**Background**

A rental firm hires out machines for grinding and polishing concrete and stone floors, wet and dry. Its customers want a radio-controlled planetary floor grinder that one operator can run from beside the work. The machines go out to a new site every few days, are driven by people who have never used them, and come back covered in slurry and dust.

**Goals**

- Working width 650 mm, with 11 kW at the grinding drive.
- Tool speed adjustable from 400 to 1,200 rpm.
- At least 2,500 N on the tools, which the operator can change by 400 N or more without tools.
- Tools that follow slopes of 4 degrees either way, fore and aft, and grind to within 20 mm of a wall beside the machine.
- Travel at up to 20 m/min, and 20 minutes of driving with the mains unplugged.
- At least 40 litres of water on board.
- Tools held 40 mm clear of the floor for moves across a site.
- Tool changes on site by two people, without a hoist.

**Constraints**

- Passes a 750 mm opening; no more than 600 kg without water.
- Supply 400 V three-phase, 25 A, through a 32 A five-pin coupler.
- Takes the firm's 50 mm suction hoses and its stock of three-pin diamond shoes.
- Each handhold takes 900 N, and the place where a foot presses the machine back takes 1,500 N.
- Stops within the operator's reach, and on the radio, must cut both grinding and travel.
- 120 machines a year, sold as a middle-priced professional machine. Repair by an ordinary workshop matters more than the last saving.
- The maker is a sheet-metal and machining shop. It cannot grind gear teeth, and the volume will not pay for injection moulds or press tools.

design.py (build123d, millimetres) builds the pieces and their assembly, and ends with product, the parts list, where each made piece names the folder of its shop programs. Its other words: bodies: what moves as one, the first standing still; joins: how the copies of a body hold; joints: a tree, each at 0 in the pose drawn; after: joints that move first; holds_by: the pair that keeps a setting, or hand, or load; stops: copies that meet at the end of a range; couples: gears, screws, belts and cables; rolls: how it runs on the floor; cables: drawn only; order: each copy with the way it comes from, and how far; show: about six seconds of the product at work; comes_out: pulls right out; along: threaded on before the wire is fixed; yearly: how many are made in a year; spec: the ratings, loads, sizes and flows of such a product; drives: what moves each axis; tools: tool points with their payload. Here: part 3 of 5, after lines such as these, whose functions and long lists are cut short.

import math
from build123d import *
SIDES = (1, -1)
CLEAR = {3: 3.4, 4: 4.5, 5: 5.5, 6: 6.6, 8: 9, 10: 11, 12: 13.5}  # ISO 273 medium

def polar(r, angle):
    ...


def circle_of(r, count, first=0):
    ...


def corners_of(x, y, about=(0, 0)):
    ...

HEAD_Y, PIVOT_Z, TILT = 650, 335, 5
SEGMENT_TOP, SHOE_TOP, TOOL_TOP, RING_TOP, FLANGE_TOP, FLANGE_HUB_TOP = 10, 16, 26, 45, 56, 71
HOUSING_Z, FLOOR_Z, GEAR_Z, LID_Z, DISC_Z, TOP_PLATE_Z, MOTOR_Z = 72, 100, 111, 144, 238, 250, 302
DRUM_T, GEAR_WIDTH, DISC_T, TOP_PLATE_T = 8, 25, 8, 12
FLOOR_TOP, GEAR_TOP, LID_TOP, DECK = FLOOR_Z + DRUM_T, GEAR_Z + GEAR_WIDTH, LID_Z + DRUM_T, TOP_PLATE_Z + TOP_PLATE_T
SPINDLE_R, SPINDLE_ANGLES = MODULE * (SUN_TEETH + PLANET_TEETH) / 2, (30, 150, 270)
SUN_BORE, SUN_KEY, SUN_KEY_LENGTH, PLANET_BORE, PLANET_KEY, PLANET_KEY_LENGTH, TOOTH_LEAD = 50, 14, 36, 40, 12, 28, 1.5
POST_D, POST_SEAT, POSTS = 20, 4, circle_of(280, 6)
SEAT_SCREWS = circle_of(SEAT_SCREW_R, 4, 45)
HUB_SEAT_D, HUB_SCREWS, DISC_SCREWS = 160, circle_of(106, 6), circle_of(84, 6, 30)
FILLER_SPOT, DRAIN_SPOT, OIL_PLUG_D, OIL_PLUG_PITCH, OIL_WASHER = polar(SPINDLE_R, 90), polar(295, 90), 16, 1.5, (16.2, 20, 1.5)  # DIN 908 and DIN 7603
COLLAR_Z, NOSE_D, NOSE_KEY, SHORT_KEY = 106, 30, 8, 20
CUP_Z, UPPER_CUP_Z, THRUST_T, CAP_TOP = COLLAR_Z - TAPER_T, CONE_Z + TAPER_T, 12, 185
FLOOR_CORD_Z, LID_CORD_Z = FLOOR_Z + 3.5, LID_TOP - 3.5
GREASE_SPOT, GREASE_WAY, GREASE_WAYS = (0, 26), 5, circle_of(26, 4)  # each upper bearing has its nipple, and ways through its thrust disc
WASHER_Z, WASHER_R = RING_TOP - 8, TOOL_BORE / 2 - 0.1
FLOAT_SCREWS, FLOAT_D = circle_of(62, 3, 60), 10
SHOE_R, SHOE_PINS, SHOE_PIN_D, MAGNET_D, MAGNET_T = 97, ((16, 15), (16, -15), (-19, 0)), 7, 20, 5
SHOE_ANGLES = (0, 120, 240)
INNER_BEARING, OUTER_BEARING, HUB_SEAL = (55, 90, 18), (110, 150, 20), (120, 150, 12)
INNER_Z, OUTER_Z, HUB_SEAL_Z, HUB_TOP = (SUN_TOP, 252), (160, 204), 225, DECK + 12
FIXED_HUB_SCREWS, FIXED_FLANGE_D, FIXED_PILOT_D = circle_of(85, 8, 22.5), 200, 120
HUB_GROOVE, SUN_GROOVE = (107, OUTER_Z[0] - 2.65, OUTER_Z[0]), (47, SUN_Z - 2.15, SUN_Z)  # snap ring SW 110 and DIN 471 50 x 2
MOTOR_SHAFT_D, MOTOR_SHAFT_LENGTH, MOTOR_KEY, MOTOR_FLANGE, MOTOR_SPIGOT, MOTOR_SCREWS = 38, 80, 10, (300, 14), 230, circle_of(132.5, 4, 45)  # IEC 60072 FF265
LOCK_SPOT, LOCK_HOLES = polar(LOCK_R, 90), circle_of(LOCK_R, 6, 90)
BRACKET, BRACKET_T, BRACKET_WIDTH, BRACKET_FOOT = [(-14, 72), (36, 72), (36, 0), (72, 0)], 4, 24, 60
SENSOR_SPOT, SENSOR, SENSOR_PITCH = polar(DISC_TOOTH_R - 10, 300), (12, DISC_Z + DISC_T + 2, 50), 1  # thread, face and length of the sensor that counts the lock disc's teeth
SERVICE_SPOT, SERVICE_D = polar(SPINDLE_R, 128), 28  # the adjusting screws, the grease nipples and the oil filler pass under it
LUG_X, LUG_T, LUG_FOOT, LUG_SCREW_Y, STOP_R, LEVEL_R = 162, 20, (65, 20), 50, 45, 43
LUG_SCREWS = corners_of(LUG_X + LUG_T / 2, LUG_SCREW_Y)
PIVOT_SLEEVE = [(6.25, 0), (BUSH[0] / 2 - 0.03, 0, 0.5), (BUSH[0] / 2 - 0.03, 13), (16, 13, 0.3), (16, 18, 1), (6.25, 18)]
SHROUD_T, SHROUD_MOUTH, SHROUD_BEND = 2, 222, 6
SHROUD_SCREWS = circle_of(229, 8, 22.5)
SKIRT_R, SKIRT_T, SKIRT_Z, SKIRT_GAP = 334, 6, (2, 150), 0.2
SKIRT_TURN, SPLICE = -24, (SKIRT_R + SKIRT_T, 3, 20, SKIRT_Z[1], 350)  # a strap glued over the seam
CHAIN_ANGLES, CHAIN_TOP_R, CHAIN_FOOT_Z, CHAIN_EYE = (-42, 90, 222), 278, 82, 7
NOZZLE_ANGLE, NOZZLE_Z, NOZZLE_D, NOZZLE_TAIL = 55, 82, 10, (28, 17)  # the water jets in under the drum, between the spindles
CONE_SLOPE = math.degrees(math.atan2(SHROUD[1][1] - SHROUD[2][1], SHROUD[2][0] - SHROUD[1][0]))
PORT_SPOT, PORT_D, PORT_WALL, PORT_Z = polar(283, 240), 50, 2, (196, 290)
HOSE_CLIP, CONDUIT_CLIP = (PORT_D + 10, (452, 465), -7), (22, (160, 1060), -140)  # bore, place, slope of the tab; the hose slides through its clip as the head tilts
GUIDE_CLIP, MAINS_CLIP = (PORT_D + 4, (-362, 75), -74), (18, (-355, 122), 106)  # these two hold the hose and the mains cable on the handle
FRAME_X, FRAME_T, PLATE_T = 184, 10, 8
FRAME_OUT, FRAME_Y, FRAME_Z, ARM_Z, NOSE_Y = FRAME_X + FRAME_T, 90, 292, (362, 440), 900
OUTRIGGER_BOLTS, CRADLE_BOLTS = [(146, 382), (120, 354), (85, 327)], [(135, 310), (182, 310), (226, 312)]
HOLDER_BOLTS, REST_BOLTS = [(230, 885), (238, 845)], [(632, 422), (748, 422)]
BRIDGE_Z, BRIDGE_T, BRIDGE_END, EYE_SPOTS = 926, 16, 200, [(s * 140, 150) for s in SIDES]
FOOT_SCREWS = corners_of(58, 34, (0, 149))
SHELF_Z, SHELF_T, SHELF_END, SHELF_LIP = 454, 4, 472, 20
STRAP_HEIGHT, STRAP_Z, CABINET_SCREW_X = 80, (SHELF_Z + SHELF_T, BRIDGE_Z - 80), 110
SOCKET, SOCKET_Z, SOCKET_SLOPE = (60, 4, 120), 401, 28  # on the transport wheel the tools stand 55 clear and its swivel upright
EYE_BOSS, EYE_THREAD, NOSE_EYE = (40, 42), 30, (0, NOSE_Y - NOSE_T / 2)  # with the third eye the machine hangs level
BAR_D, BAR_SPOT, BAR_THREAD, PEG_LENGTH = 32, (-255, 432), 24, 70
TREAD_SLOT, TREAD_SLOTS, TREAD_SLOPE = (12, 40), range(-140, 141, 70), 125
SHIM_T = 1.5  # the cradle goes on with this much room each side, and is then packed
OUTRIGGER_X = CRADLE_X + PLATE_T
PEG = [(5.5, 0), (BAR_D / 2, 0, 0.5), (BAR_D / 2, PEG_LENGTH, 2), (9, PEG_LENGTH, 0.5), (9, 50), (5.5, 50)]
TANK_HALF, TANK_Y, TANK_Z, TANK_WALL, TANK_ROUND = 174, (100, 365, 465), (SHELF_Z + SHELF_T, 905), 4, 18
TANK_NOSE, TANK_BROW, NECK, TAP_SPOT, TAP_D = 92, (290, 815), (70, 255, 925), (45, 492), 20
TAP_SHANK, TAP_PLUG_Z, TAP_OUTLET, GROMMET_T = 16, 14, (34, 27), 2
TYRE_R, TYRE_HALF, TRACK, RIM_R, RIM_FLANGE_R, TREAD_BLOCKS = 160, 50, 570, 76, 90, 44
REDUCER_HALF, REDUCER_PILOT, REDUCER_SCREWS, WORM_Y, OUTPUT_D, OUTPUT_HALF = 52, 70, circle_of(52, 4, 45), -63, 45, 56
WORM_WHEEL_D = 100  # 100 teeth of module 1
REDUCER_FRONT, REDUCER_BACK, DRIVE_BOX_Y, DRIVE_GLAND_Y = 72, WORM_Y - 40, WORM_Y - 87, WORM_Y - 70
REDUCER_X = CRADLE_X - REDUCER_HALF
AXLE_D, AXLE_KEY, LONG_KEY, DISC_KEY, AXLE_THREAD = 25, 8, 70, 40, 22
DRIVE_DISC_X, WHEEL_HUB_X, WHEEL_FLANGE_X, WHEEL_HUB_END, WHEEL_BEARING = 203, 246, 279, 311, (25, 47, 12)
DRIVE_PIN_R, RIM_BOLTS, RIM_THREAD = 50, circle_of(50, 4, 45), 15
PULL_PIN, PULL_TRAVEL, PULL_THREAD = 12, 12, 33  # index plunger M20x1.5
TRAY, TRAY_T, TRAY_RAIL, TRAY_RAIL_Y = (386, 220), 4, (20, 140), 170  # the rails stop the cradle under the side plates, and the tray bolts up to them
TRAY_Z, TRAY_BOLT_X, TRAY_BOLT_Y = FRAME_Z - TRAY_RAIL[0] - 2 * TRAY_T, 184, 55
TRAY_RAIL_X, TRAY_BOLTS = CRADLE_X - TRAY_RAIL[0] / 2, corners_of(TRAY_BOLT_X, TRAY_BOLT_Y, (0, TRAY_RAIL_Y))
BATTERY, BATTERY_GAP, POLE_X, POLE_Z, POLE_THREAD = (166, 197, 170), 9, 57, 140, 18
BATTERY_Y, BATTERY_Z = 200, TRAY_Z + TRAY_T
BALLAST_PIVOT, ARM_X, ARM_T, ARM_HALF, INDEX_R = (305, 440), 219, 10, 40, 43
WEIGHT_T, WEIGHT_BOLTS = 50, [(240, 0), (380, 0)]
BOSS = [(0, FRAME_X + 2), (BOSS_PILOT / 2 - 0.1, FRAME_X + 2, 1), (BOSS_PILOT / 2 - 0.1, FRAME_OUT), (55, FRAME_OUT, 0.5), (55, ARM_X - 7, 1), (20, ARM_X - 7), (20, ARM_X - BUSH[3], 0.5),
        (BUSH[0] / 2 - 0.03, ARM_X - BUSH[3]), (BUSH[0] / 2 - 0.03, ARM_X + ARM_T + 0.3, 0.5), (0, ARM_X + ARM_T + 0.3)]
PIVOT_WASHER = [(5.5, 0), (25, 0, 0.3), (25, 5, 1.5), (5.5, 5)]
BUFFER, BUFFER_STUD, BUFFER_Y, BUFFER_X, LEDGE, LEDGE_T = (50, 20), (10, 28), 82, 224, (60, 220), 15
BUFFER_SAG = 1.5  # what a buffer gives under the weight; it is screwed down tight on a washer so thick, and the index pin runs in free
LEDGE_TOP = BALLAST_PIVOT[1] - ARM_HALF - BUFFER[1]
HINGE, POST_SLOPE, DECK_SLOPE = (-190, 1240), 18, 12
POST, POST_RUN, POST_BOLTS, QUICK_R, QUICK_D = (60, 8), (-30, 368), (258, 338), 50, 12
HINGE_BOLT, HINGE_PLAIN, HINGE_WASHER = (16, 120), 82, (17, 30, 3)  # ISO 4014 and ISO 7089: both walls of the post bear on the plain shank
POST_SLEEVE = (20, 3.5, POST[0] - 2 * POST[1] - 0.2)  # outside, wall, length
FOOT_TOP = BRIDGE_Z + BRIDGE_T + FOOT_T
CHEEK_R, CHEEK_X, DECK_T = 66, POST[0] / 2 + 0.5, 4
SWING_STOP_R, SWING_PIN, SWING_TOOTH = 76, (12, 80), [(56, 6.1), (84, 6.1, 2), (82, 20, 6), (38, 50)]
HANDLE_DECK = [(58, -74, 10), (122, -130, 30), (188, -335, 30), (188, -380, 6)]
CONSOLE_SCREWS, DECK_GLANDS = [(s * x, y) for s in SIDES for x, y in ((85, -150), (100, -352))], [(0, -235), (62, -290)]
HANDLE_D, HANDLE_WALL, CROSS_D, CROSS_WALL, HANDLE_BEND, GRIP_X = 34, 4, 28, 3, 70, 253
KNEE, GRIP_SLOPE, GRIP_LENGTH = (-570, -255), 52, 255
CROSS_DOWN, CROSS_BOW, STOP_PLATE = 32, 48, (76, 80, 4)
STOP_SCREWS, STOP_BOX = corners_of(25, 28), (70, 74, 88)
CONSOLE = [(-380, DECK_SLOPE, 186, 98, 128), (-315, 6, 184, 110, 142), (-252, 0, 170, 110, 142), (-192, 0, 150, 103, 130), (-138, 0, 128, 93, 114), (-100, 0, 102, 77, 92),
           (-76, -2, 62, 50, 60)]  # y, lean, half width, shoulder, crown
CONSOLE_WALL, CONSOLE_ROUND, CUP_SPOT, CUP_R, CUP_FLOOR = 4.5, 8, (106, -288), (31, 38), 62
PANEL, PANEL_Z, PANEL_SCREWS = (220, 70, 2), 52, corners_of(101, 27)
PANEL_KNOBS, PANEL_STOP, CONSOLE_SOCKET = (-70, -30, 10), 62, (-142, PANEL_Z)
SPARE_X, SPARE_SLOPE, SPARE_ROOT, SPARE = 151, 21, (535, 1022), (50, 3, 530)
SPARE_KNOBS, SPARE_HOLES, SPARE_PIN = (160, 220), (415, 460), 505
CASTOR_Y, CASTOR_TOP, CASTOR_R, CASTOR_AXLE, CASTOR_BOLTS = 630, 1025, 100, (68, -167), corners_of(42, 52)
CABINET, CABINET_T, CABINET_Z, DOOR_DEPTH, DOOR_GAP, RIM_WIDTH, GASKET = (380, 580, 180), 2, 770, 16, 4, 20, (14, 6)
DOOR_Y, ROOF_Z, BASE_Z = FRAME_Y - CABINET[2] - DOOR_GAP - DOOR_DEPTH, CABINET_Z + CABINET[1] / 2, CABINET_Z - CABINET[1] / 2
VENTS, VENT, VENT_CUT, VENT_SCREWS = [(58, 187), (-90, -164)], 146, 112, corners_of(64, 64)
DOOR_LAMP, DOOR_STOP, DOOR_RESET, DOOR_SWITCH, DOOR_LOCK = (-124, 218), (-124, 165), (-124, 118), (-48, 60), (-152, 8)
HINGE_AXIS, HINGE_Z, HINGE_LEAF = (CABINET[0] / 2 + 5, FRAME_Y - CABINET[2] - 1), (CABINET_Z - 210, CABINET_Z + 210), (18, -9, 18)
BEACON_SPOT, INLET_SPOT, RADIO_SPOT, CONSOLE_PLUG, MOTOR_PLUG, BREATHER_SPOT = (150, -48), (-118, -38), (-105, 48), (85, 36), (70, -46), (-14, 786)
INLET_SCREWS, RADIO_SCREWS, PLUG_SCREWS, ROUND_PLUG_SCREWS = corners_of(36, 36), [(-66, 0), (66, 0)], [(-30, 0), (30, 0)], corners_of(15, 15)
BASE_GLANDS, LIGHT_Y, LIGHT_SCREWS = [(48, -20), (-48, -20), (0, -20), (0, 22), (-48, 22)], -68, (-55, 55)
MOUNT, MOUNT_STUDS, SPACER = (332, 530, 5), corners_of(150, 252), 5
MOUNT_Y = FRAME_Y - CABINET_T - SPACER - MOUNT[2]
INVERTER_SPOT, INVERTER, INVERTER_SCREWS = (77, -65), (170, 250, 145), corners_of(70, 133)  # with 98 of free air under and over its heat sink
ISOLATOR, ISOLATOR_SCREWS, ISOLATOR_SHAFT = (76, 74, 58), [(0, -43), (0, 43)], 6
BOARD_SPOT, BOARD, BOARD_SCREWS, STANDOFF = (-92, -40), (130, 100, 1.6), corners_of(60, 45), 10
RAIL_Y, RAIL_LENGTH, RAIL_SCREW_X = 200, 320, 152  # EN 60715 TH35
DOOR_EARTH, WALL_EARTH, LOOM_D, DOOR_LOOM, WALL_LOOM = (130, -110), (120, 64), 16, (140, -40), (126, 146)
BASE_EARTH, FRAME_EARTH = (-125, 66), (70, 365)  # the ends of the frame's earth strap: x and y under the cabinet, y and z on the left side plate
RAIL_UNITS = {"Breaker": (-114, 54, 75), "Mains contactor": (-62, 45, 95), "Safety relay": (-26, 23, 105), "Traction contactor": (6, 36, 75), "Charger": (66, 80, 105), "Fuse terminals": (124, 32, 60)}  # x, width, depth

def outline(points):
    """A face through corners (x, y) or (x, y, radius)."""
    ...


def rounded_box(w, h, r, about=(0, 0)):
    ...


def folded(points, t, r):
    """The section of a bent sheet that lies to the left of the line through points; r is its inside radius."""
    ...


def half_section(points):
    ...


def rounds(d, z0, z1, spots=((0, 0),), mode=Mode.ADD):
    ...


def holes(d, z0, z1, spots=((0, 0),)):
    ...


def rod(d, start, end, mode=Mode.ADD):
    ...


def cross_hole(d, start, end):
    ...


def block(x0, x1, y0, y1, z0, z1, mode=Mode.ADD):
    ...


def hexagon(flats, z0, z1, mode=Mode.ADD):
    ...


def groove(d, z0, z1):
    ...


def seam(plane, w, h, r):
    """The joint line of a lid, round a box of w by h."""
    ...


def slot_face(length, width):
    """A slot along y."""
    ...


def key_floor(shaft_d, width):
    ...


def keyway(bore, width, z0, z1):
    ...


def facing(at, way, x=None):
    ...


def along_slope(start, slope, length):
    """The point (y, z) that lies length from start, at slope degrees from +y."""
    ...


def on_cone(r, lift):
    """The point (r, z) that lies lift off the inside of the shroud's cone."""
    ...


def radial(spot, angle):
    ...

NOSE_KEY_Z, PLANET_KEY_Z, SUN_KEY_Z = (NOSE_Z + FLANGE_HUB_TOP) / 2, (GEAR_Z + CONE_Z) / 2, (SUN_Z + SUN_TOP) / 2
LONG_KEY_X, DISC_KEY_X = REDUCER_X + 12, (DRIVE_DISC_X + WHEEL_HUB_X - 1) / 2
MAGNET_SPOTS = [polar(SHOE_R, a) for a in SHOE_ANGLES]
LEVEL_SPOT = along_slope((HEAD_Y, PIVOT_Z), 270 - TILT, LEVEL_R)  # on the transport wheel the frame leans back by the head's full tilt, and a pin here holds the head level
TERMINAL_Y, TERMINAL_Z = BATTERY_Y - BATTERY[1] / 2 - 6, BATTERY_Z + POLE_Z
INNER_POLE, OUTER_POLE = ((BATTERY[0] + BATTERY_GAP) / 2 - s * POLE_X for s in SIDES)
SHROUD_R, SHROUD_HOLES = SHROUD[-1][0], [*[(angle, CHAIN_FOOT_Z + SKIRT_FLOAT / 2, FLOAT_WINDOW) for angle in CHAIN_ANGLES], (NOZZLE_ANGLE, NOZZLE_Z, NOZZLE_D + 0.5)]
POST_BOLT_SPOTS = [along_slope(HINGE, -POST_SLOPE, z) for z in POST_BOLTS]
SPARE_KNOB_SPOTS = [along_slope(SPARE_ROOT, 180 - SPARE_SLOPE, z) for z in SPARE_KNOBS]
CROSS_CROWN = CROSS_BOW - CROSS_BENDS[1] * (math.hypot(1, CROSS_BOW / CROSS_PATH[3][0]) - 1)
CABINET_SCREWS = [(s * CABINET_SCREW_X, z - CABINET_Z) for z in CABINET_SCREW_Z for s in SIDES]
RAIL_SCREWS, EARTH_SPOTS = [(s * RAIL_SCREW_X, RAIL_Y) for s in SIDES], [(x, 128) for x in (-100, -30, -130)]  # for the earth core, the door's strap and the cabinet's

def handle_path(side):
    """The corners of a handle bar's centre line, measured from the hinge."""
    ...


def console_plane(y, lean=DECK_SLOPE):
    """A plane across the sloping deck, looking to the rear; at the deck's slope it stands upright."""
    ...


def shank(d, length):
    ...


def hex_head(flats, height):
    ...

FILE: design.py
def make_gearmotor_case():
    motor = [(0, WORM_Y)]
    with BuildPart() as case:
        extrude(Plane.YZ * rounded_box(REDUCER_FRONT - REDUCER_BACK, 150, 12, ((REDUCER_FRONT + REDUCER_BACK) / 2, 3)), REDUCER_HALF, both=True)
        for s in SIDES:
            block(s * 24, s * 40, REDUCER_BACK - 1, REDUCER_BACK + 10, -58, 62, Mode.SUBTRACT)
        block(-40, 40, REDUCER_FRONT - 8, REDUCER_FRONT + 1, -55, 60, Mode.SUBTRACT)
        rounds(76, 70, 98, motor)
        revolve(Pos(0, WORM_Y) * half_section([(0, 90), (45, 90), (80, 102), (80, 118, 2), (53, 124), (53, 250), (59, 250), (59, 302, 10), (0, 302)]), Axis((0, WORM_Y, 0), (0, 0, 1)))
        with Locations(*[Pos(0, WORM_Y) * Rot(0, 0, 15 * k) * Pos(54, 0, 190) for k in range(24)]):
            Box(9, 3, 120)
        extrude(Plane.XZ.offset(-DRIVE_BOX_Y) * rounded_box(72, 52, 6, (0, 188)), -42)
        rod(18, (-46, DRIVE_GLAND_Y, 188), (46, DRIVE_GLAND_Y, 188))
        seam(Plane((0, DRIVE_BOX_Y + 7, 188), x_dir=(1, 0, 0), z_dir=(0, 1, 0)), 72, 52, 6)
        for x, z in corners_of(29, 19, (0, 188)):
            rod(6, (x, DRIVE_BOX_Y, z), (x, DRIVE_BOX_Y - 1.5, z))
        for x, z in corners_of(46, 48, (0, 2)):
            cross_hole(7, (x, REDUCER_BACK - 1, z), (x, REDUCER_BACK + 12, z))
        rod(14, (0, REDUCER_BACK, 40), (0, REDUCER_BACK - 3, 40))
        for z in (-20, 24):
            block(-40, 40, REDUCER_BACK + 2, REDUCER_BACK + 10, z - 2, z + 2)
        rounds(52, -74, -72, motor)
        for s in SIDES:
            revolve(Plane.XY * outline([(s * (REDUCER_HALF - 1), 63), (s * REDUCER_HALF, 63), (s * REDUCER_HALF, 64), (s * (REDUCER_HALF - 1), 64)]), Axis.X, mode=Mode.SUBTRACT)
        rod(REDUCER_PILOT, (-REDUCER_HALF - 3, 0, 0), (REDUCER_HALF + 3, 0, 0))
        cross_hole(OUTPUT_D + 0.06, (-OUTPUT_HALF, 0, 0), (OUTPUT_HALF, 0, 0))
        cross_hole(WORM_WHEEL_D + 1, (-14, 0, 0), (14, 0, 0))
        for s in SIDES:
            for y, z in REDUCER_SCREWS:
                cross_hole(8, (s * REDUCER_HALF, y, z), (s * (REDUCER_HALF - 16), y, z))
    return case.part


def make_gearmotor_output():
    with BuildPart() as output:
        rounds(OUTPUT_D, -OUTPUT_HALF, OUTPUT_HALF)
        rounds(WORM_WHEEL_D, -13.9, 13.9)
        holes(AXLE_D, -OUTPUT_HALF, OUTPUT_HALF)
        keyway(AXLE_D, AXLE_KEY, -OUTPUT_HALF, OUTPUT_HALF)
    return output.part


def make_tyre():
    bead, slots = TYRE_HALF - 14, []
    side = [(RIM_R, bead), (RIM_FLANGE_R, bead), (104, TYRE_HALF, 14), (138, TYRE_HALF, 30), (TYRE_R - 4, 34, 14), (TYRE_R - 1.5, 24), (TYRE_R - 6, 24), (TYRE_R - 6, 20), (TYRE_R - 1, 20), (TYRE_R, 2), (TYRE_R - 5, 2)]
    notch = Plane.XZ * outline([(TYRE_R - 4.5, 0), (TYRE_R + 2, 0), (TYRE_R + 2, TYRE_HALF + 1), (138, TYRE_HALF + 1), (TYRE_R - 9, 31)])
    for s in SIDES:
        cutter = Rot(90 - 90 * s, 0, 0) * Pos(0, 2, 0) * Solid.extrude(notch, (0, -4, 0))
        slots += [Rot(0, 0, 360 * (k + s / 4) / TREAD_BLOCKS) * cutter for k in range(TREAD_BLOCKS)]
    with BuildPart() as tyre:
        revolve(Plane.XZ * outline([*side, *[(p[0], -p[1], *p[2:]) for p in side[::-1]]]), Axis.Z)
        add(slots, mode=Mode.SUBTRACT)
    return tyre.part


def make_rim():
    bead, web = TYRE_HALF - 14, WHEEL_FLANGE_X - TRACK / 2
    with BuildPart() as rim:
        revolve(Plane.XZ * outline([(30.1, web), (RIM_R - 3, web), (RIM_R - 3, -bead - 3, 6), (RIM_FLANGE_R, -bead - 5, 2), (RIM_FLANGE_R, -bead), (RIM_R, -bead), (RIM_R, bead), (RIM_FLANGE_R, bead),
                                    (RIM_FLANGE_R, bead + 5, 2), (RIM_R - 3, bead + 3, 6), (RIM_R - 3, web + 4, 6), (30.1, web + 4)]), Axis.Z)
        holes(CLEAR[8], web, web + 4, RIM_BOLTS)
        holes(6, web, web + 4, circle_of(63, 8, 22.5))
        holes(34, web, web + 4, [(0, DRIVE_PIN_R)])
    return rim.part


def make_battery():
    w, length, h = BATTERY
    with BuildPart() as battery:
        extrude(rounded_box(w, length, 6), h)
        for s in SIDES:
            rod(16, (s * POLE_X, -length / 2, POLE_Z), (s * POLE_X, -length / 2 - 6, POLE_Z))
            cross_hole(6, (s * POLE_X, -length / 2 - 6, POLE_Z), (s * POLE_X, POLE_THREAD - length / 2 - 6, POLE_Z))
    return battery.part


def make_strip_fuse():
    with BuildPart() as fuse:
        extrude(rounded_box(2 * INNER_POLE + 20, 19, 3), 1)
        block(-19, 19, -11, 11, -4, 5)
        holes(CLEAR[6], 0, 1, [(s * INNER_POLE, 0) for s in SIDES])
    return fuse.part


def make_tank_cap():
    with BuildPart() as cap:
        rounds(NECK[0] + 10, -14, 4)
        holes(NECK[0] - 1.6, -14, 0)
        holes(5, -14, 4, circle_of(NECK[0] / 2 + 6, 12))
        holes(2, 0, 4)
    return cap.part


def make_grommet():
    r, wall = TAP_D / 2 + 0.3, -TANK_WALL - 0.2
    with BuildPart() as grommet:
        revolve(half_section([(TAP_SHANK / 2 - 0.3, GROMMET_T), (14, GROMMET_T), (14, 0), (r, 0), (r, wall), (r + 1, wall), (r - 0.5, wall - 3), (TAP_SHANK / 2 - 0.3, wall - 3)]), Axis.Z)
    return grommet.part


def make_tap_body():
    reach, z = TAP_OUTLET
    with BuildPart() as tap:
        revolve(half_section([(0, -12), (TAP_SHANK / 2, -12, 1), (TAP_SHANK / 2, 0), (13, 0), (13, 4), (9, 4), (9, 36, 2), (0, 36)]), Axis.Z)
        rod(8, (0, 0, z), (reach, 0, z))
        holes(5, -12, z + 3)
        cross_hole(5, (0, 0, z), (reach, 0, z))
        cross_hole(10.06, (0, -10, TAP_PLUG_Z), (0, 10, TAP_PLUG_Z))
    return tap.part


def make_tap_plug():
    with BuildPart() as plug:
        rod(10, (0, -14, TAP_PLUG_Z), (0, 11, TAP_PLUG_Z))
        rod(13, (0, 9.05, TAP_PLUG_Z), (0, 11, TAP_PLUG_Z))
        rod(13, (0, -14, TAP_PLUG_Z), (0, -9.05, TAP_PLUG_Z))
        block(-4, 4, -17, -14, TAP_PLUG_Z - 5, TAP_PLUG_Z + 30)
        holes(5, 0, 2 * TAP_PLUG_Z)
    return plug.part


def make_hose_cuff():
    with BuildPart() as cuff:
        revolve(half_section([(PORT_D / 2 - 1.3, -28), (30, -28, 1), (30, 5), (32, 8), (32, 45, 1.5), (27, 45), (27, 5), (PORT_D / 2 - 1.3, 2)]), Axis.Z)
    return cuff.part


def make_castor_fork():
    y, z = CASTOR_AXLE
    with BuildPart() as fork:
        extrude(rounded_box(108, 132, 10), -6)
        holes(CLEAR[8], -6, 0, CASTOR_BOLTS)
        rounds(78, -22, -6)
        block(-33, 33, -32, 42, -28, -22)
        for x in (28, -33):
            extrude(Plane.YZ.offset(x) * outline([(-32, -22), (-32, -62, 20), (y - 8, z - 28, 16), (y + 25, z - 5, 16), (42, -22)]), 5, dir=(1, 0, 0))
        rod(12, (-33, y, z), (33, y, z))
        for s in SIDES:
            rod(22, (s * 33, y, z), (s * 41, y, z))
    return fork.part


def make_castor_wheel():
    side = [(6.05, 27.8), (20, 27.8), (24, 8), (70, 8), (76, 24), (CASTOR_R, 24, 10)]
    with BuildPart() as wheel:
        revolve(Plane.XZ * outline([*side, *[(p[0], -p[1], *p[2:]) for p in side[::-1]]]), Axis.Z)
    return wheel.part


def device_barrel(depth=34):
    shank(22, depth)


def make_stop_button():
    with BuildPart() as button:
        revolve(Plane.XZ * outline([(0, 0), (14.5, 0), (14.5, 10), (10, 10), (10, 16), (20, 16, 2), (20, 28, 6), (0, 31)]), Axis.Z)
        device_barrel()
    return button.part


def make_pilot_lamp():
    with BuildPart() as lamp:
        revolve(Plane.XZ * outline([(0, 0), (14.5, 0), (14.5, 5), (12.5, 5), (12.5, 13, 5), (0, 14)]), Axis.Z)
        device_barrel()
    return lamp.part


def make_selector(d, height):
    with BuildPart() as selector:
        revolve(half_section([(0, 0), (d / 2, 0), (d / 2, height, 2), (0, height)]), Axis.Z)
        extrude(Pos(0, 0, height) * slot_face(d - 6, 0.22 * d), 11)
        device_barrel()
    return selector.part


def make_capped_device(d, height):
    with BuildPart() as device:
        revolve(Plane.XZ * outline([(0, 0), (d / 2, 0), (d / 2, height, height / 2), (0, height)]), Axis.Z)
        device_barrel(14)
    return device.part


def make_beacon():
    with BuildPart() as beacon:
        revolve(Plane.XZ * outline([(0, 0), (34, 0), (34, 16), (31, 16), (30, 64, 14), (0, 66)]), Axis.Z)
        for z in (26, 35, 44):
            groove(58, z, z + 2)
        device_barrel(14)
    return beacon.part


def make_isolator_switch():
    with BuildPart() as switch:
        add(make_unit(ISOLATOR, ISOLATOR_SCREWS))
        extrude(rounded_box(ISOLATOR_SHAFT, ISOLATOR_SHAFT, 0.5), MOUNT_Y - DOOR_Y - 20)
    return switch.part


def make_isolator_knob():
    with BuildPart() as knob:
        add(make_selector(54, 10))
        block(-12, 12, -ISOLATOR_SHAFT / 2 - 0.5, ISOLATOR_SHAFT / 2 + 0.5, -34, -18, Mode.SUBTRACT)
    return knob.part


def make_stop_box():
    with BuildPart() as box:
        extrude(rounded_box(*STOP_BOX[:2], 10), STOP_BOX[2])
        fillet(box.edges().group_by(Axis.Z)[-1], 5)
        holes(22, STOP_BOX[2] - 36, STOP_BOX[2])
        holes(4, 0, 10, STOP_SCREWS)
        rod(20, (0, 0, 30), (STOP_BOX[0] / 2 + 12, 0, 30))
        seam(Plane.XY.offset(STOP_BOX[2] - 30), *STOP_BOX[:2], 10)
    return box.part


def grille():
    extrude(rounded_box(VENT, VENT, 6), 10)
    extrude(rounded_box(VENT_CUT - 1, VENT_CUT - 1, 4), -18)
    block(-53, 53, -53, 53, -18, 2, Mode.SUBTRACT)
    with Locations(*[(0, 9 * k, 6) for k in range(-5, 6)]):
        Box(104, 7, 10, mode=Mode.SUBTRACT)
    holes(4, 0, 9, VENT_SCREWS)


def make_exit_filter():
    with BuildPart() as vent:
        grille()
    return vent.part


def make_filter_fan():
    with BuildPart() as fan:
        grille()
        extrude(Pos(0, 0, -18) * rounded_box(110, 110, 4), -38)
        holes(102, -56, -18)
        rounds(40, -56, -20)
        with Locations(*[Rot(0, 0, 72 * k) * Pos(35, 0, -37) * Rot(35, 0, 0) for k in range(5)]):
            Box(36, 24, 1.5)
    return fan.part


def make_lock_body():
    with BuildPart() as body:
        extrude(slot_face(52, 30), 8)
        device_barrel(20)
        holes(12.1, -20, 8)
    return body.part


def make_lock_insert():
    with BuildPart() as insert:
        rounds(12, -CAM_Z, 10)
        rounds(17, 8, 11)
        block(-1.5, 1.5, -7, 7, 11, 16)
        block(-4, 4, -4, 4, -CAM_Z - 2.8, -CAM_Z)
        holes(5, -CAM_Z - 3, -CAM_Z + 10)
    return insert.part


def make_lock_cam():
    with BuildPart() as cam:
        extrude(Pos(-9, 0, -CAM_Z) * Rot(0, 0, 90) * slot_face(36, 18), -3)
        for s in SIDES:
            extrude(Plane.YZ.offset(-30) * outline([(s * 2, -CAM_Z), (s * 10, -CAM_Z), (s * 10, -CAM_Z - 2.4)]), 17, dir=(1, 0, 0), mode=Mode.SUBTRACT)
        block(-4.05, 4.05, -4.05, 4.05, -CAM_Z - 3, -CAM_Z, Mode.SUBTRACT)
    return cam.part


def hinge_leaf(y0, y1, screw_y):
    block(-5, -2.5, y0, y1, -30, 30)
    for s in SIDES:
        cross_hole(CLEAR[4], (-5, screw_y, s * HINGE_LEAF[2]), (-2.5, screw_y, s * HINGE_LEAF[2]))


def make_hinge_pin_leaf():
    with BuildPart() as leaf:
        hinge_leaf(5, 28, HINGE_LEAF[0])
        block(-5, -1, 1.5, 6, -30, 0)
        rounds(8, -30, 0)
        rounds(4, 0, 25)
    return leaf.part


def make_hinge_eye_leaf():
    with BuildPart() as leaf:
        hinge_leaf(-15, -4.5, HINGE_LEAF[1])
        block(-5, -1, -5, -2, 0, 30)
        rounds(8, 0, 30)
        holes(4.1, 0, 26)
    return leaf.part


def make_gland():
    with BuildPart() as gland:
        hex_head(24, 6)
        revolve(Plane.XZ * outline([(0, 6), (11.5, 6), (11.5, 24, 4), (0, 24)]), Axis.Z)
        shank(20, 10)
        holes(12.2, -10, 24)
    return gland.part


def make_unit(size, screws, foot=3):
    """A cased unit on a mounting foot."""
    w, h, depth = size
    with BuildPart() as unit:
        extrude(rounded_box(max(w, 2 * max(x for x, _ in screws) + 14), max(h, 2 * max(y for _, y in screws) + 14), 3), foot)
        extrude(rounded_box(w, h, 3), depth)
        holes(CLEAR[5], 0, foot, screws)
        extrude(Pos(0, h / 5, depth) * rounded_box(0.4 * w, 0.25 * h, 2), -1.5, mode=Mode.SUBTRACT)
    return unit.part


def make_inverter():
    """Its own fan blows through the ribs of the heat sink behind the case."""
    h = INVERTER[1]
    with BuildPart() as inverter:
        add(make_unit(INVERTER, INVERTER_SCREWS))
        with Locations(*[(7 * k, 0, 36) for k in range(-11, 12)]):
            Box(5, h, 66, mode=Mode.SUBTRACT)
    return inverter.part


def make_weld_stud(d, length):
    with BuildPart() as stud:
        rounds(d + 1.5, -0.02, 0.8)  # its face melts into the sheet
        rounds(d, 0.8, length)
    return stud.part


def make_rail():
    with BuildPart() as rail:
        extrude(Plane.YZ * folded([(-17.5, 6.5), (-13.5, 6.5), (-13.5, 0), (13.5, 0), (13.5, 6.5), (17.5, 6.5)], 1, 0.6), RAIL_LENGTH / 2, both=True)
        holes(CLEAR[5], 0, 1, [(x, 0) for x, _ in RAIL_SCREWS])
    return rail.part


def make_rail_unit(name):
    _, width, depth = RAIL_UNITS[name]
    with BuildPart() as unit:
        block(-width / 2, width / 2, -42, 42, 3, depth - 18)
        block(-width / 2, width / 2, -22, 22, depth - 18, depth)
        block(-width / 2, width / 2, -16.8, 16.8, 3, 7.5, Mode.SUBTRACT)
        for s in SIDES:
            block(-width / 2, width / 2, s * 16, s * 17.5, 7.5, 24, Mode.SUBTRACT)
            block(-width / 2, width / 2, s * 18.7, s * 20.2, 3, 24, Mode.SUBTRACT)
        block(-width / 2, width / 2, -17.5, 17.5, 6.5, 7.5, Mode.SUBTRACT)
    return unit.part


def make_ring_terminal(d):
    with BuildPart() as terminal:
        rounds(d + 6, 0, 1)
        block(0, 12, -3, 3, 0, 1)
        rod(6, (10, 0, 3), (20, 0, 3))
        holes(d + 0.3, 0, 1)
    return terminal.part


def make_standoff():
    with BuildPart() as standoff:
        hexagon(5.5, 0, STANDOFF)
        holes(3, 3, STANDOFF)
        shank(3, 5)
    return standoff.part


def make_mains_inlet():
    with BuildPart() as inlet:
        extrude(rounded_box(88, 88, 6), 6)
        rounds(66, 6, 62)
        holes(58, 20, 62)
        rounds(46, -14, 0)
        holes(CLEAR[4], 0, 6, INLET_SCREWS)
    return inlet.part


def make_mains_coupler():
    with BuildPart() as coupler:
        revolve(half_section([(0, 20), (29, 20, 1), (29, 62), (36, 62), (36, 88, 3), (28, 92), (24, 140), (17, 146), (17, 164, 3), (0, 164)]), Axis.Z)
    return coupler.part


def make_multipole_connector():
    with BuildPart() as connector:
        extrude(rounded_box(72, 44, 4), 4)
        extrude(rounded_box(46, 40, 5), 62)
        for s in SIDES:
            block(-18, 18, s * 20, s * 23, 16, 34)
        rounds(32, 62, 78)
        rounds(26, -10, 0)
        holes(CLEAR[4], 0, 4, PLUG_SCREWS)
    return connector.part


def make_console_connector():
    with BuildPart() as connector:
        extrude(rounded_box(40, 40, 4), 4)
        revolve(half_section([(0, -10), (10, -10), (10, 4), (12, 4), (12, 16), (13.5, 16), (13.5, 38, 1), (12, 38), (12, 64), (10.5, 64), (10.5, 78, 2), (0, 78)]), Axis.Z)
        holes(CLEAR[4], 0, 4, ROUND_PLUG_SCREWS)
    return connector.part


def make_radio_receiver():
    with BuildPart() as radio:
        extrude(rounded_box(148, 24, 4), 4)
        extrude(rounded_box(112, 60, 8), 42)
        rounds(9, 42, 110, [(-40, 12)])
        rounds(12, -8, 0)
        holes(CLEAR[4], 0, 4, RADIO_SCREWS)
    return radio.part


def make_work_light():
    with BuildPart() as light:
        extrude(Plane.XZ.offset(-12) * rounded_box(160, 38, 6, (0, -22)), 56)
        block(-66, 66, -12, 12, -3, 0)
        rounds(11.5, 0, 8)
        block(-70, 70, -44, -41, -35, -9, Mode.SUBTRACT)
        holes(5, -11, 0, [(x, 0) for x in LIGHT_SCREWS])
    return light.part


def make_light_lens():
    with BuildPart() as lens:
        block(-70, 70, -44, -41, -35, -9)
    return lens.part


# Where things stand

def at_spots(place, spots, z, up=True):
    """Places at spots on the plane z of a place, looking up or down."""
    return [place * Pos(x, y, z) * Rot(0 if up else 180, 0, 0) for x, y in spots]


def both_sides(x, spots, outward=True):
    """Places at (y, z) on the right, then on the left."""
    return [facing((s * x, y, z), (s if outward else -s, 0, 0), (0, 1, 0)) for s in SIDES for y, z in spots]


def uprights(x, t, spot=(0, 0)):
    """Places of an upright plate, right and left, whose inner face is x from the middle."""
    return [Plane.YZ.offset(x).location * Pos(*spot), Plane.YZ.offset(-x - t).location * Pos(*spot)]


def on_each(places, spots, z, up=True):
    return [p for place in places for p in at_spots(place, spots, z, up)]


def key_place(shaft_d, width, z):
    return Plane.YZ.offset(key_floor(shaft_d, width)).location * Pos(0, z)


def chain_ends(lift_on_cone, r_on_skirt, way):
    return [HEAD * Rot(0, 0, a) * facing(radial(spot, 0), radial(polar(way, slope), 0), (0, 1, 0)) for a in CHAIN_ANGLES
            for spot, slope in ((on_cone(CHAIN_TOP_R, lift_on_cone), 90 - CONE_SLOPE), ((r_on_skirt, CHAIN_FOOT_Z), 0))]


def clip_place(x, d, spot, slope, way=1):
    """A P-clip on an upright face that looks to the right (1) or to the left (-1)."""
    return facing((x, *spot), (way, 0, 0), (0, *polar(1, slope)))


CAM_Z = DOOR_DEPTH + DOOR_GAP + CABINET_T
MIDDLE, ORIGIN, HEAD = [(0, 0)], Location(), Pos(0, HEAD_Y, 0)
SUN, LOCK = HEAD * Rot(0, 0, SPINDLE_ANGLES[0]), HEAD * Pos(*LOCK_SPOT)
TAP = facing((TAP_SPOT[0], TANK_Y[2] + GROMMET_T, TAP_SPOT[1]), (0, 1, 0), (0, 0, -1))
SPINDLES = [HEAD * Rot(0, 0, a) * Pos(SPINDLE_R, 0, 0) for a in SPINDLE_ANGLES]
TAPERS = [p for s in SPINDLES for p in (s * Pos(0, 0, CUP_Z), s * Pos(0, 0, UPPER_CUP_Z) * Rot(180, 0, 0))]
AXLES, BOSSES = both_sides(0, [(0, TYRE_R)]), both_sides(0, [BALLAST_PIVOT])
HANDLE = Pos(0, *HINGE)
HANDLE_TOP = HANDLE * Rot(DECK_SLOPE, 0, 0)
CONSOLE_FACE = HANDLE_TOP * console_plane(CONSOLE[0][0]).location
PANEL_FACE = CONSOLE_FACE * Pos(0, PANEL_Z, PANEL[2])
CROSS = HANDLE * Pos(0, *along_slope(KNEE, GRIP_SLOPE, -CROSS_DOWN)) * Rot(GRIP_SLOPE, 0, 0)
STOP_FACE = facing((CROSS * Pos(0, CROSS_CROWN)).position - (0, CROSS_D / 2 + 1.2, 0), (0, -1, 0), (1, 0, 0))
SPARE_ARM = facing((SPARE_X, *SPARE_ROOT), (0, *polar(1, 180 - SPARE_SLOPE)), (0, *polar(1, 90 - SPARE_SLOPE)))
CASTOR = Pos(SPARE_X, CASTOR_Y, CASTOR_TOP)
BACK, MOUNT_FACE, DOOR = [facing((0, y, CABINET_Z), (0, -1, 0), (1, 0, 0)) for y in (FRAME_Y, MOUNT_Y, DOOR_Y)]
ROOF, LATCH = Pos(0, 0, ROOF_Z), DOOR * Pos(*DOOR_LOCK)
DOOR_STUD = DOOR * Pos(*DOOR_EARTH, -CABINET_T) * Rot(180, 0, -90)
WALL_X = CABINET[0] / 2 - CABINET_T
WALL_STUD = MOUNT_FACE * facing((-WALL_X, *WALL_EARTH), (1, 0, 0), (0, -1, 0))
BOND_STUDS = [facing((*BASE_EARTH, BASE_Z), (0, 0, -1), (-1, 0, 0)), facing((-FRAME_X, *FRAME_EARTH), (1, 0, 0), (0, 0, 1))]
EARTH_POINTS = [MOUNT_FACE * Pos(*spot) * Rot(0, 0, turn) for spot, turn in zip(EARTH_SPOTS, (0, 0, 180))]
LOOM_CLIPS = [MOUNT_FACE * facing((WALL_X - 0.8, *WALL_LOOM), (-1, 0, 0), (0, 0, -1)), DOOR * facing((*DOOR_LOOM, -CABINET_T - 0.8), (0, 0, -1), (-1, 0, 0))]
HOSE_PLACE, CONDUIT_PLACE = clip_place(-FRAME_X, *HOSE_CLIP), clip_place(POST[0] / 2 + PLATE_T, *CONDUIT_CLIP)
BRACKET_X = -HANDLE_DECK[-1][0] - PLATE_T
GUIDE_PLACE, MAINS_PLACE = (HANDLE_TOP * clip_place(BRACKET_X, *clip, -1) for clip in (GUIDE_CLIP, MAINS_CLIP))
NOZZLE = HEAD * Rot(0, 0, NOZZLE_ANGLE) * facing((SHROUD_R + SHROUD_T, 0, NOZZLE_Z), (1, 0, 0), (0, 0, 1))
BUFFER_SPOTS = corners_of(BUFFER_X, BUFFER_Y, (0, BALLAST_PIVOT[0]))
POLES = facing((0, TERMINAL_Y, TERMINAL_Z), (0, -1, 0), (1, 0, 0))
LUGS = [POLES * Pos(s * OUTER_POLE, 0) * Rot(0, 0, 90 + 90 * s) for s in SIDES]
PANEL_SPOTS = [(x, 0) for x in PANEL_KNOBS]
BREATHER = facing((CABINET[0] / 2, *BREATHER_SPOT), (1, 0, 0))
STOP_COLLARS = [DOOR * Pos(*DOOR_STOP), PANEL_FACE * Pos(PANEL_STOP, 0), STOP_FACE * Pos(0, 0, STOP_PLATE[2] + STOP_BOX[2])]

PLACES = {
    "Side plate": uprights(FRAME_X, FRAME_T),
    "Tank shelf": [Pos(0, 0, SHELF_Z)],
    "Cross strap": [facing((0, FRAME_Y + PLATE_T, z), (0, -1, 0), (1, 0, 0)) for z in STRAP_Z],
    "Bridge": [Pos(0, 0, BRIDGE_Z)],
    "Nose": [Pos(0, 0, ARM_Z[0])],
    "Eye boss": [Pos(*NOSE_EYE, ARM_Z[1])],
    "Wheel socket": [facing((0, NOSE_Y, SOCKET_Z), (0, *polar(1, -SOCKET_SLOPE)), (0, *polar(1, -90 - SOCKET_SLOPE)))],
    "Ballast boss": BOSSES,
    "Buffer ledge": [Pos(s * FRAME_OUT, BALLAST_PIVOT[0], LEDGE_TOP - LEDGE_T) * Rot(0, 0, 90 - 90 * s) for s in SIDES],
    "Buffer washer": at_spots(ORIGIN, BUFFER_SPOTS, LEDGE_TOP),
    "Buffer": at_spots(ORIGIN, BUFFER_SPOTS, LEDGE_TOP + BUFFER_SAG),
    "Buffer nut": at_spots(ORIGIN, BUFFER_SPOTS, LEDGE_TOP - LEDGE_T, False),
    "Lifting eye": [*at_spots(ORIGIN, EYE_SPOTS, BRIDGE_Z + BRIDGE_T), Pos(*NOSE_EYE, ARM_Z[1] + EYE_BOSS[1])],
    "Outrigger": uprights(OUTRIGGER_X, PLATE_T),
    "Outrigger bolt": both_sides(OUTRIGGER_X + PLATE_T, OUTRIGGER_BOLTS),
    "Foot bar": [facing((0, *BAR_SPOT), (1, 0, 0), (0, *polar(1, TREAD_SLOPE)))],
    "Foot peg": both_sides(OUTRIGGER_X + PLATE_T, [BAR_SPOT]),
    "Peg screw": both_sides(OUTRIGGER_X + PLATE_T + PEG[-1][1], [BAR_SPOT]),
    "Tank": [ORIGIN],
    "Tank cap": [Pos(0, *NECK[1:])],
    "Tap grommet": [TAP * Pos(0, 0, -GROMMET_T)],
    "Tap body": [TAP],
    "Tap plug": [TAP],
    "Drive cradle": [ORIGIN],
    "Tray rail": [facing((s * TRAY_RAIL_X, TRAY_RAIL_Y, FRAME_Z - TRAY_RAIL[0] / 2), (0, 1, 0), (s, 0, 0)) for s in SIDES],
    "Cradle shim": uprights(FRAME_OUT, SHIM_T),
    "Cradle bolt": both_sides(OUTRIGGER_X, CRADLE_BOLTS),
    "Battery tray": [Pos(0, 0, TRAY_Z)],
    "Tray bolt": at_spots(ORIGIN, TRAY_BOLTS, TRAY_Z, False),
    "Battery": [Pos(s * (BATTERY[0] + BATTERY_GAP) / 2, BATTERY_Y, BATTERY_Z) for s in SIDES],
    "Battery fuse": [POLES],
    "Battery lug": LUGS,
    "Pole bolt": at_spots(POLES, [(s * x, 0) for s in SIDES for x in (INNER_POLE, OUTER_POLE)], 1),
    "Battery nest": [Pos(0, 0, BATTERY_Z)],
    "Battery clamp": [Pos(0, BATTERY_Y, BATTERY_Z + BATTERY[2])],
    "Battery bolt": [Pos(0, BATTERY_Y, BATTERY_Z + BATTERY[2] + TRAY_T)],
    "Battery nut": at_spots(ORIGIN, [(0, BATTERY_Y)], TRAY_Z, False),
    "Gearmotor case": [Pos(s * REDUCER_X, 0, TYRE_R) for s in SIDES],
    "Gearmotor output": on_each(AXLES, MIDDLE, REDUCER_X),
    "Reducer screw": on_each(AXLES, REDUCER_SCREWS, OUTRIGGER_X),
    "Axle": AXLES,
    "Long key": [p * key_place(AXLE_D, AXLE_KEY, LONG_KEY_X) for p in AXLES],
    "Disc key": [p * key_place(AXLE_D, AXLE_KEY, DISC_KEY_X) for p in AXLES],
    "Drive disc": AXLES,
    "Shim": on_each(AXLES, MIDDLE, WHEEL_HUB_X - 1),
    "Wheel hub": AXLES,
    "Hub spacer": AXLES,
    "Wheel bearing": [p * Pos(0, 0, x) for p in AXLES for x in (WHEEL_HUB_X, WHEEL_HUB_END - WHEEL_BEARING[2])],
    "Rim": on_each(AXLES, MIDDLE, TRACK / 2),
    "Tyre": on_each(AXLES, MIDDLE, TRACK / 2),
    "Rim bolt": on_each(AXLES, RIM_BOLTS, WHEEL_FLANGE_X + 4),
    "Axle washer": [q for p in AXLES for q in (*at_spots(p, MIDDLE, WHEEL_HUB_END), *at_spots(p, MIDDLE, REDUCER_X - OUTPUT_HALF, False))],
    "Axle bolt": [q for p in AXLES for q in (*at_spots(p, MIDDLE, WHEEL_HUB_END + 2.5), *at_spots(p, MIDDLE, REDUCER_X - OUTPUT_HALF - 2.5, False))],
    "Pull pin body": [*on_each(AXLES, [(0, DRIVE_PIN_R)], WHEEL_FLANGE_X), *on_each(BOSSES, [(INDEX_R, 0)], ARM_X - 6 + PULL_THREAD)],
    "Pull pin": [*on_each(AXLES, [(0, DRIVE_PIN_R)], WHEEL_FLANGE_X), *on_each(BOSSES, [(INDEX_R, 0)], ARM_X - 6 + PULL_THREAD)],
    "Pull pin nut": on_each(BOSSES, [(INDEX_R, 0)], ARM_X + ARM_T),
    "Top plate": [HEAD],
    "Fixed hub": [HEAD],
    "Fixed hub screw": at_spots(HEAD, FIXED_HUB_SCREWS, HUB_TOP),
    "Shaft bearing inner ring": [HEAD * Pos(0, 0, z) for z in INNER_Z],
    "Shaft bearing outer ring": [HEAD * Pos(0, 0, z) for z in INNER_Z],
    "Carrier bearing inner ring": [HEAD * Pos(0, 0, z) for z in OUTER_Z],
    "Carrier bearing outer ring": [HEAD * Pos(0, 0, z) for z in OUTER_Z],
    "Hub circlip": [HEAD * Pos(0, 0, HUB_GROOVE[2] - 2.5)],
    "Hub seal": at_spots(HEAD, MIDDLE, HUB_SEAL_Z + HUB_SEAL[2], False),
    "Input shaft": [SUN],
    "Sun gear": [SUN],
    "Sun key": [SUN * key_place(SUN_BORE, SUN_KEY, SUN_KEY_Z)],
    "Sun circlip": [SUN * Pos(0, 0, SUN_GROOVE[2] - 2)],
    "Carrier hub": [HEAD],
    "Hub O-ring": at_spots(HEAD, MIDDLE, LID_CORD_Z),
    "Carrier hub screw": at_spots(HEAD, HUB_SCREWS, LID_TOP + 12),
    "Lock disc": [HEAD],
    "Lock disc screw": at_spots(HEAD, DISC_SCREWS, DISC_Z + DISC_T),

    "Drum lid": [HEAD],
    "Drum floor": [HEAD],
    "Drum wall": [HEAD],
    "Drum gasket": [HEAD],
    "Drum post": at_spots(HEAD, POSTS, 0),
    "Drum bolt": at_spots(HEAD, POSTS, FLOOR_Z, False),
    "Drum nut": at_spots(HEAD, POSTS, LID_TOP),
    "Oil washer": [*at_spots(HEAD, [FILLER_SPOT], LID_TOP), *at_spots(HEAD, [DRAIN_SPOT], FLOOR_Z, False)],
    "Filler plug": at_spots(HEAD, [FILLER_SPOT], LID_TOP + OIL_WASHER[2]),
    "Drain plug": at_spots(HEAD, [DRAIN_SPOT], FLOOR_Z - OIL_WASHER[2], False),
    "Grease nipple": on_each(SPINDLES, [GREASE_SPOT], CAP_TOP),
    "Housing O-ring": on_each(SPINDLES, MIDDLE, FLOOR_CORD_Z),
    "Cap O-ring": on_each(SPINDLES, MIDDLE, LID_CORD_Z),
    "Bearing housing": SPINDLES,
    "Bearing cap": SPINDLES,
    "Housing screw": on_each(SPINDLES, SEAT_SCREWS, FLOOR_Z - 8, False),
    "Cap screw": on_each(SPINDLES, SEAT_SCREWS, LID_TOP + 8),
    "Taper cup": TAPERS,
    "Taper cone": TAPERS,
    "Thrust disc": on_each(SPINDLES, MIDDLE, UPPER_CUP_Z),
    "Adjusting screw": on_each(SPINDLES, MIDDLE, UPPER_CUP_Z + THRUST_T + 25),
    "Adjusting nut": on_each(SPINDLES, MIDDLE, CAP_TOP),
    "Spindle seal": on_each(SPINDLES, MIDDLE, HOUSING_Z + 1),
    "Spindle": SPINDLES,
    "Spindle gear": SPINDLES,
    "Gear key": [p * key_place(PLANET_BORE, PLANET_KEY, PLANET_KEY_Z) for p in SPINDLES],
    "Flange key": [p * key_place(NOSE_D, NOSE_KEY, NOSE_KEY_Z) for p in SPINDLES],
    "Tool flange": SPINDLES,
    "Rubber ring": SPINDLES,
    "Tool plate": SPINDLES,
    "Float screw": on_each(SPINDLES, FLOAT_SCREWS, FLANGE_TOP),
    "Flange washer": SPINDLES,
    "Flange bolt": on_each(SPINDLES, MIDDLE, WASHER_Z, False),
    "Magnet": on_each(SPINDLES, MAGNET_SPOTS, SHOE_TOP + MAGNET_T, False),
    "Diamond shoe": [p * Rot(0, 0, a) * Pos(SHOE_R, 0) for p in SPINDLES for a in SHOE_ANGLES],
    "Shroud": [HEAD],
    "Suction port": [HEAD * Pos(*PORT_SPOT)],
    "Hose cuff": [HEAD * Pos(*PORT_SPOT, PORT_Z[1])],
    "Shroud screw": at_spots(HEAD, SHROUD_SCREWS, DECK + SHROUD_T),
    "Skirt": [HEAD * Rot(0, 0, SKIRT_TURN)],
    "Skirt splice": [HEAD * Rot(0, 0, 180 + SKIRT_TURN)],
    "Service plug": at_spots(HEAD, [SERVICE_SPOT], DECK),
    "Chain": [HEAD * Rot(0, 0, a) for a in CHAIN_ANGLES],
    "Chain screw": chain_ends(SHROUD_T + CHAIN_EYE, SKIRT_R + SKIRT_T + CHAIN_EYE, 1),
    "Chain nut": chain_ends(-0.03, SKIRT_R - 0.03, -1),
    "Pivot lug": uprights(LUG_X, LUG_T, (HEAD_Y, PIVOT_Z)),
    "Lug screw": at_spots(HEAD, LUG_SCREWS, DECK + LUG_FOOT[1]),
    "Pivot bush": both_sides(FRAME_X, [(HEAD_Y, PIVOT_Z)], False),
    "Pivot sleeve": both_sides(LUG_X + LUG_T, [(HEAD_Y, PIVOT_Z)]),
    "Pivot screw": both_sides(LUG_X + LUG_T + PIVOT_SLEEVE[-1][1], [(HEAD_Y, PIVOT_Z)]),
    "Tilt stop screw": both_sides(LUG_X + LUG_T, [(HEAD_Y, PIVOT_Z + STOP_R)]),
    "Level pin body": both_sides(FRAME_X - 1 + PULL_THREAD, [LEVEL_SPOT])[:1],  # its thread fills the plate and ends 1 short of the lug
    "Level pin": both_sides(FRAME_X - 1 + PULL_THREAD + PULL_TRAVEL, [LEVEL_SPOT])[:1],  # pulled, in its rest position
    "Level pin nut": both_sides(FRAME_OUT, [LEVEL_SPOT])[:1],
    "Mode plunger body": [LOCK],
    "Mode lever": [LOCK],
    "Mode plunger nut": [LOCK * Pos(0, 0, DECK)],
    "Stop bracket": [LOCK * Pos(0, 0, DECK)],
    "Bracket screw": at_spots(LOCK, [(BRACKET_FOOT, 0)], DECK + BRACKET_T),
    "Lever stop screw": at_spots(LOCK, MIDDLE, DECK + BRACKET[0][1] + BRACKET_T + 6.8),
    "Lever stop nut": at_spots(LOCK, MIDDLE, DECK + BRACKET[0][1] + BRACKET_T),
    "Water nozzle": [NOZZLE],
    "Nozzle nut": at_spots(NOZZLE, MIDDLE, -SHROUD_T - 0.08, False),
    "Drum sensor": [HEAD * Pos(*SENSOR_SPOT)],
    "Sensor nut": at_spots(HEAD, [SENSOR_SPOT], DECK),
    "Motor adapter": [HEAD],
    "Motor stator": [HEAD * Pos(0, 0, MOTOR_Z)],
    "Motor rotor": [SUN * Pos(0, 0, MOTOR_Z)],
    "Motor washer": at_spots(HEAD, MOTOR_SCREWS, MOTOR_Z + MOTOR_FLANGE[1]),
    "Motor screw": at_spots(HEAD, MOTOR_SCREWS, MOTOR_Z + MOTOR_FLANGE[1] + 2.5),
    "Ballast arm": uprights(ARM_X, ARM_T, BALLAST_PIVOT),
    "Ballast weight": uprights(ARM_X + ARM_T, WEIGHT_T, BALLAST_PIVOT),
    "Weight screw": on_each(BOSSES, WEIGHT_BOLTS, ARM_X + ARM_T + WEIGHT_T),
    "Arm bush": on_each(BOSSES, MIDDLE, ARM_X, False),
    "Pivot washer": on_each(BOSSES, MIDDLE, BOSS[-1][1]),
    "Ballast bolt": on_each(BOSSES, MIDDLE, BOSS[-1][1] + PIVOT_WASHER[-1][1]),
    "Post foot": [Pos(0, 0, BRIDGE_Z + BRIDGE_T)],
    "Post cheek": uprights(POST[0] / 2, PLATE_T),
    "Foot screw": at_spots(ORIGIN, FOOT_SCREWS, FOOT_TOP),
    "Post": [facing((0, *HINGE), (0, *polar(1, -POST_SLOPE)), (1, 0, 0))],
    "Post sleeve": [facing((-POST_SLEEVE[2] / 2, *spot), (1, 0, 0)) for spot in POST_BOLT_SPOTS],
    "Post bolt": both_sides(POST[0] / 2 + PLATE_T, POST_BOLT_SPOTS)[:2],
    "Post nut": both_sides(POST[0] / 2 + PLATE_T, POST_BOLT_SPOTS)[2:],
    "Swing stop pin": [facing((-SWING_PIN[1] / 2, *along_slope(HINGE, -POST_SLOPE, SWING_STOP_R)), (1, 0, 0))],
    "Hinge washer": both_sides(CHEEK_X + PLATE_T, [HINGE]),
    "Hinge bolt": both_sides(CHEEK_X + PLATE_T + HINGE_WASHER[2], [HINGE])[:1],
    "Hinge nut": both_sides(CHEEK_X + PLATE_T + HINGE_WASHER[2], [HINGE])[1:],
    "Quick pin": [both_sides(CHEEK_X + PLATE_T, [along_slope(HINGE, -POST_SLOPE, QUICK_R)])[0], SPARE_ARM * Pos(SPARE[0] / 2, 0, SPARE_PIN) * Rot(0, 90, 0)],
    "Handle deck": [HANDLE_TOP],
    "Handle cheek": [HANDLE_TOP * p for p in uprights(CHEEK_X, PLATE_T)],
    "Right handle bar": [HANDLE],
    "Left handle bar": [HANDLE],
    "Cross bar": [CROSS],
    "Stop plate": [STOP_FACE],
    "Hose bracket": [HANDLE_TOP * Plane.YZ.offset(BRACKET_X).location],
    "Grip plug": [HANDLE * facing(path[0], Vector(path[0]) - path[1]) for s in SIDES for path in (handle_path(s), handle_path(s)[::-1])],
    "Stop box": [STOP_FACE * Pos(0, 0, STOP_PLATE[2])],
    "Stop box screw": at_spots(STOP_FACE, STOP_SCREWS, 0, False),
    "Console": [HANDLE_TOP],
    "Rivet nut": [*at_spots(HANDLE_TOP, CONSOLE_SCREWS, 0, False), *at_spots(PANEL_FACE, PANEL_SCREWS, -PANEL[2])],
    "Console screw": at_spots(HANDLE_TOP, CONSOLE_SCREWS, -DECK_T, False),
    "Console panel": [CONSOLE_FACE * Pos(0, PANEL_Z)],
    "Panel screw": at_spots(PANEL_FACE, PANEL_SCREWS, 0),
    "Console knob": at_spots(PANEL_FACE, PANEL_SPOTS, 0),
    "USB socket": [CONSOLE_FACE * Pos(*CONSOLE_SOCKET)],
    "Stop collar": STOP_COLLARS,
    "Stop button": [p * Pos(0, 0, 2) for p in STOP_COLLARS],
    "Console nut": [*at_spots(PANEL_FACE, [*PANEL_SPOTS, (PANEL_STOP, 0)], -PANEL[2], False), *at_spots(CONSOLE_FACE, [CONSOLE_SOCKET], -CONSOLE_WALL, False)],
    "Deck gland": at_spots(HANDLE_TOP, DECK_GLANDS, -DECK_T, False),
    "Deck gland nut": at_spots(HANDLE_TOP, DECK_GLANDS, 0),
    "Arm holder": uprights(FRAME_X - PLATE_T, PLATE_T)[:1],
    "Wheel rest": [Pos(FRAME_X, 0, 0)],
    "Holder bolt": both_sides(FRAME_OUT, HOLDER_BOLTS + REST_BOLTS)[:4],
    "Transport arm": [SPARE_ARM],
    "Arm end plate": [facing((SPARE_X, *SPARE_ROOT), (0, 1, 0), (1, 0, 0))],
    "Castor pad": [CASTOR],
    "Castor fork": [CASTOR],
    "Castor wheel": [CASTOR * facing((0, *CASTOR_AXLE), (1, 0, 0))],
    "Castor bolt": at_spots(CASTOR, CASTOR_BOLTS, -6, False),
    "Star knob": both_sides(SPARE_X - SPARE[0] / 2, SPARE_KNOB_SPOTS, False)[:2],
    "Cabinet": [BACK],
    "Cabinet rim": [BACK * Pos(0, 0, CABINET[2] - CABINET_T), DOOR * Pos(0, 0, -DOOR_DEPTH)],
    "Door gasket": [BACK * Pos(0, 0, CABINET[2])],
    "Door": [DOOR],
    "Mounting plate": [MOUNT_FACE],
    "Plate stud": at_spots(BACK, MOUNT_STUDS, CABINET_T),
    "Plate spacer": at_spots(BACK, MOUNT_STUDS, CABINET_T),
    "Plate nut": at_spots(MOUNT_FACE, MOUNT_STUDS, 0),
    "Cabinet screw": at_spots(BACK, CABINET_SCREWS, CABINET_T),
    "Inverter": [MOUNT_FACE * Pos(*INVERTER_SPOT)],
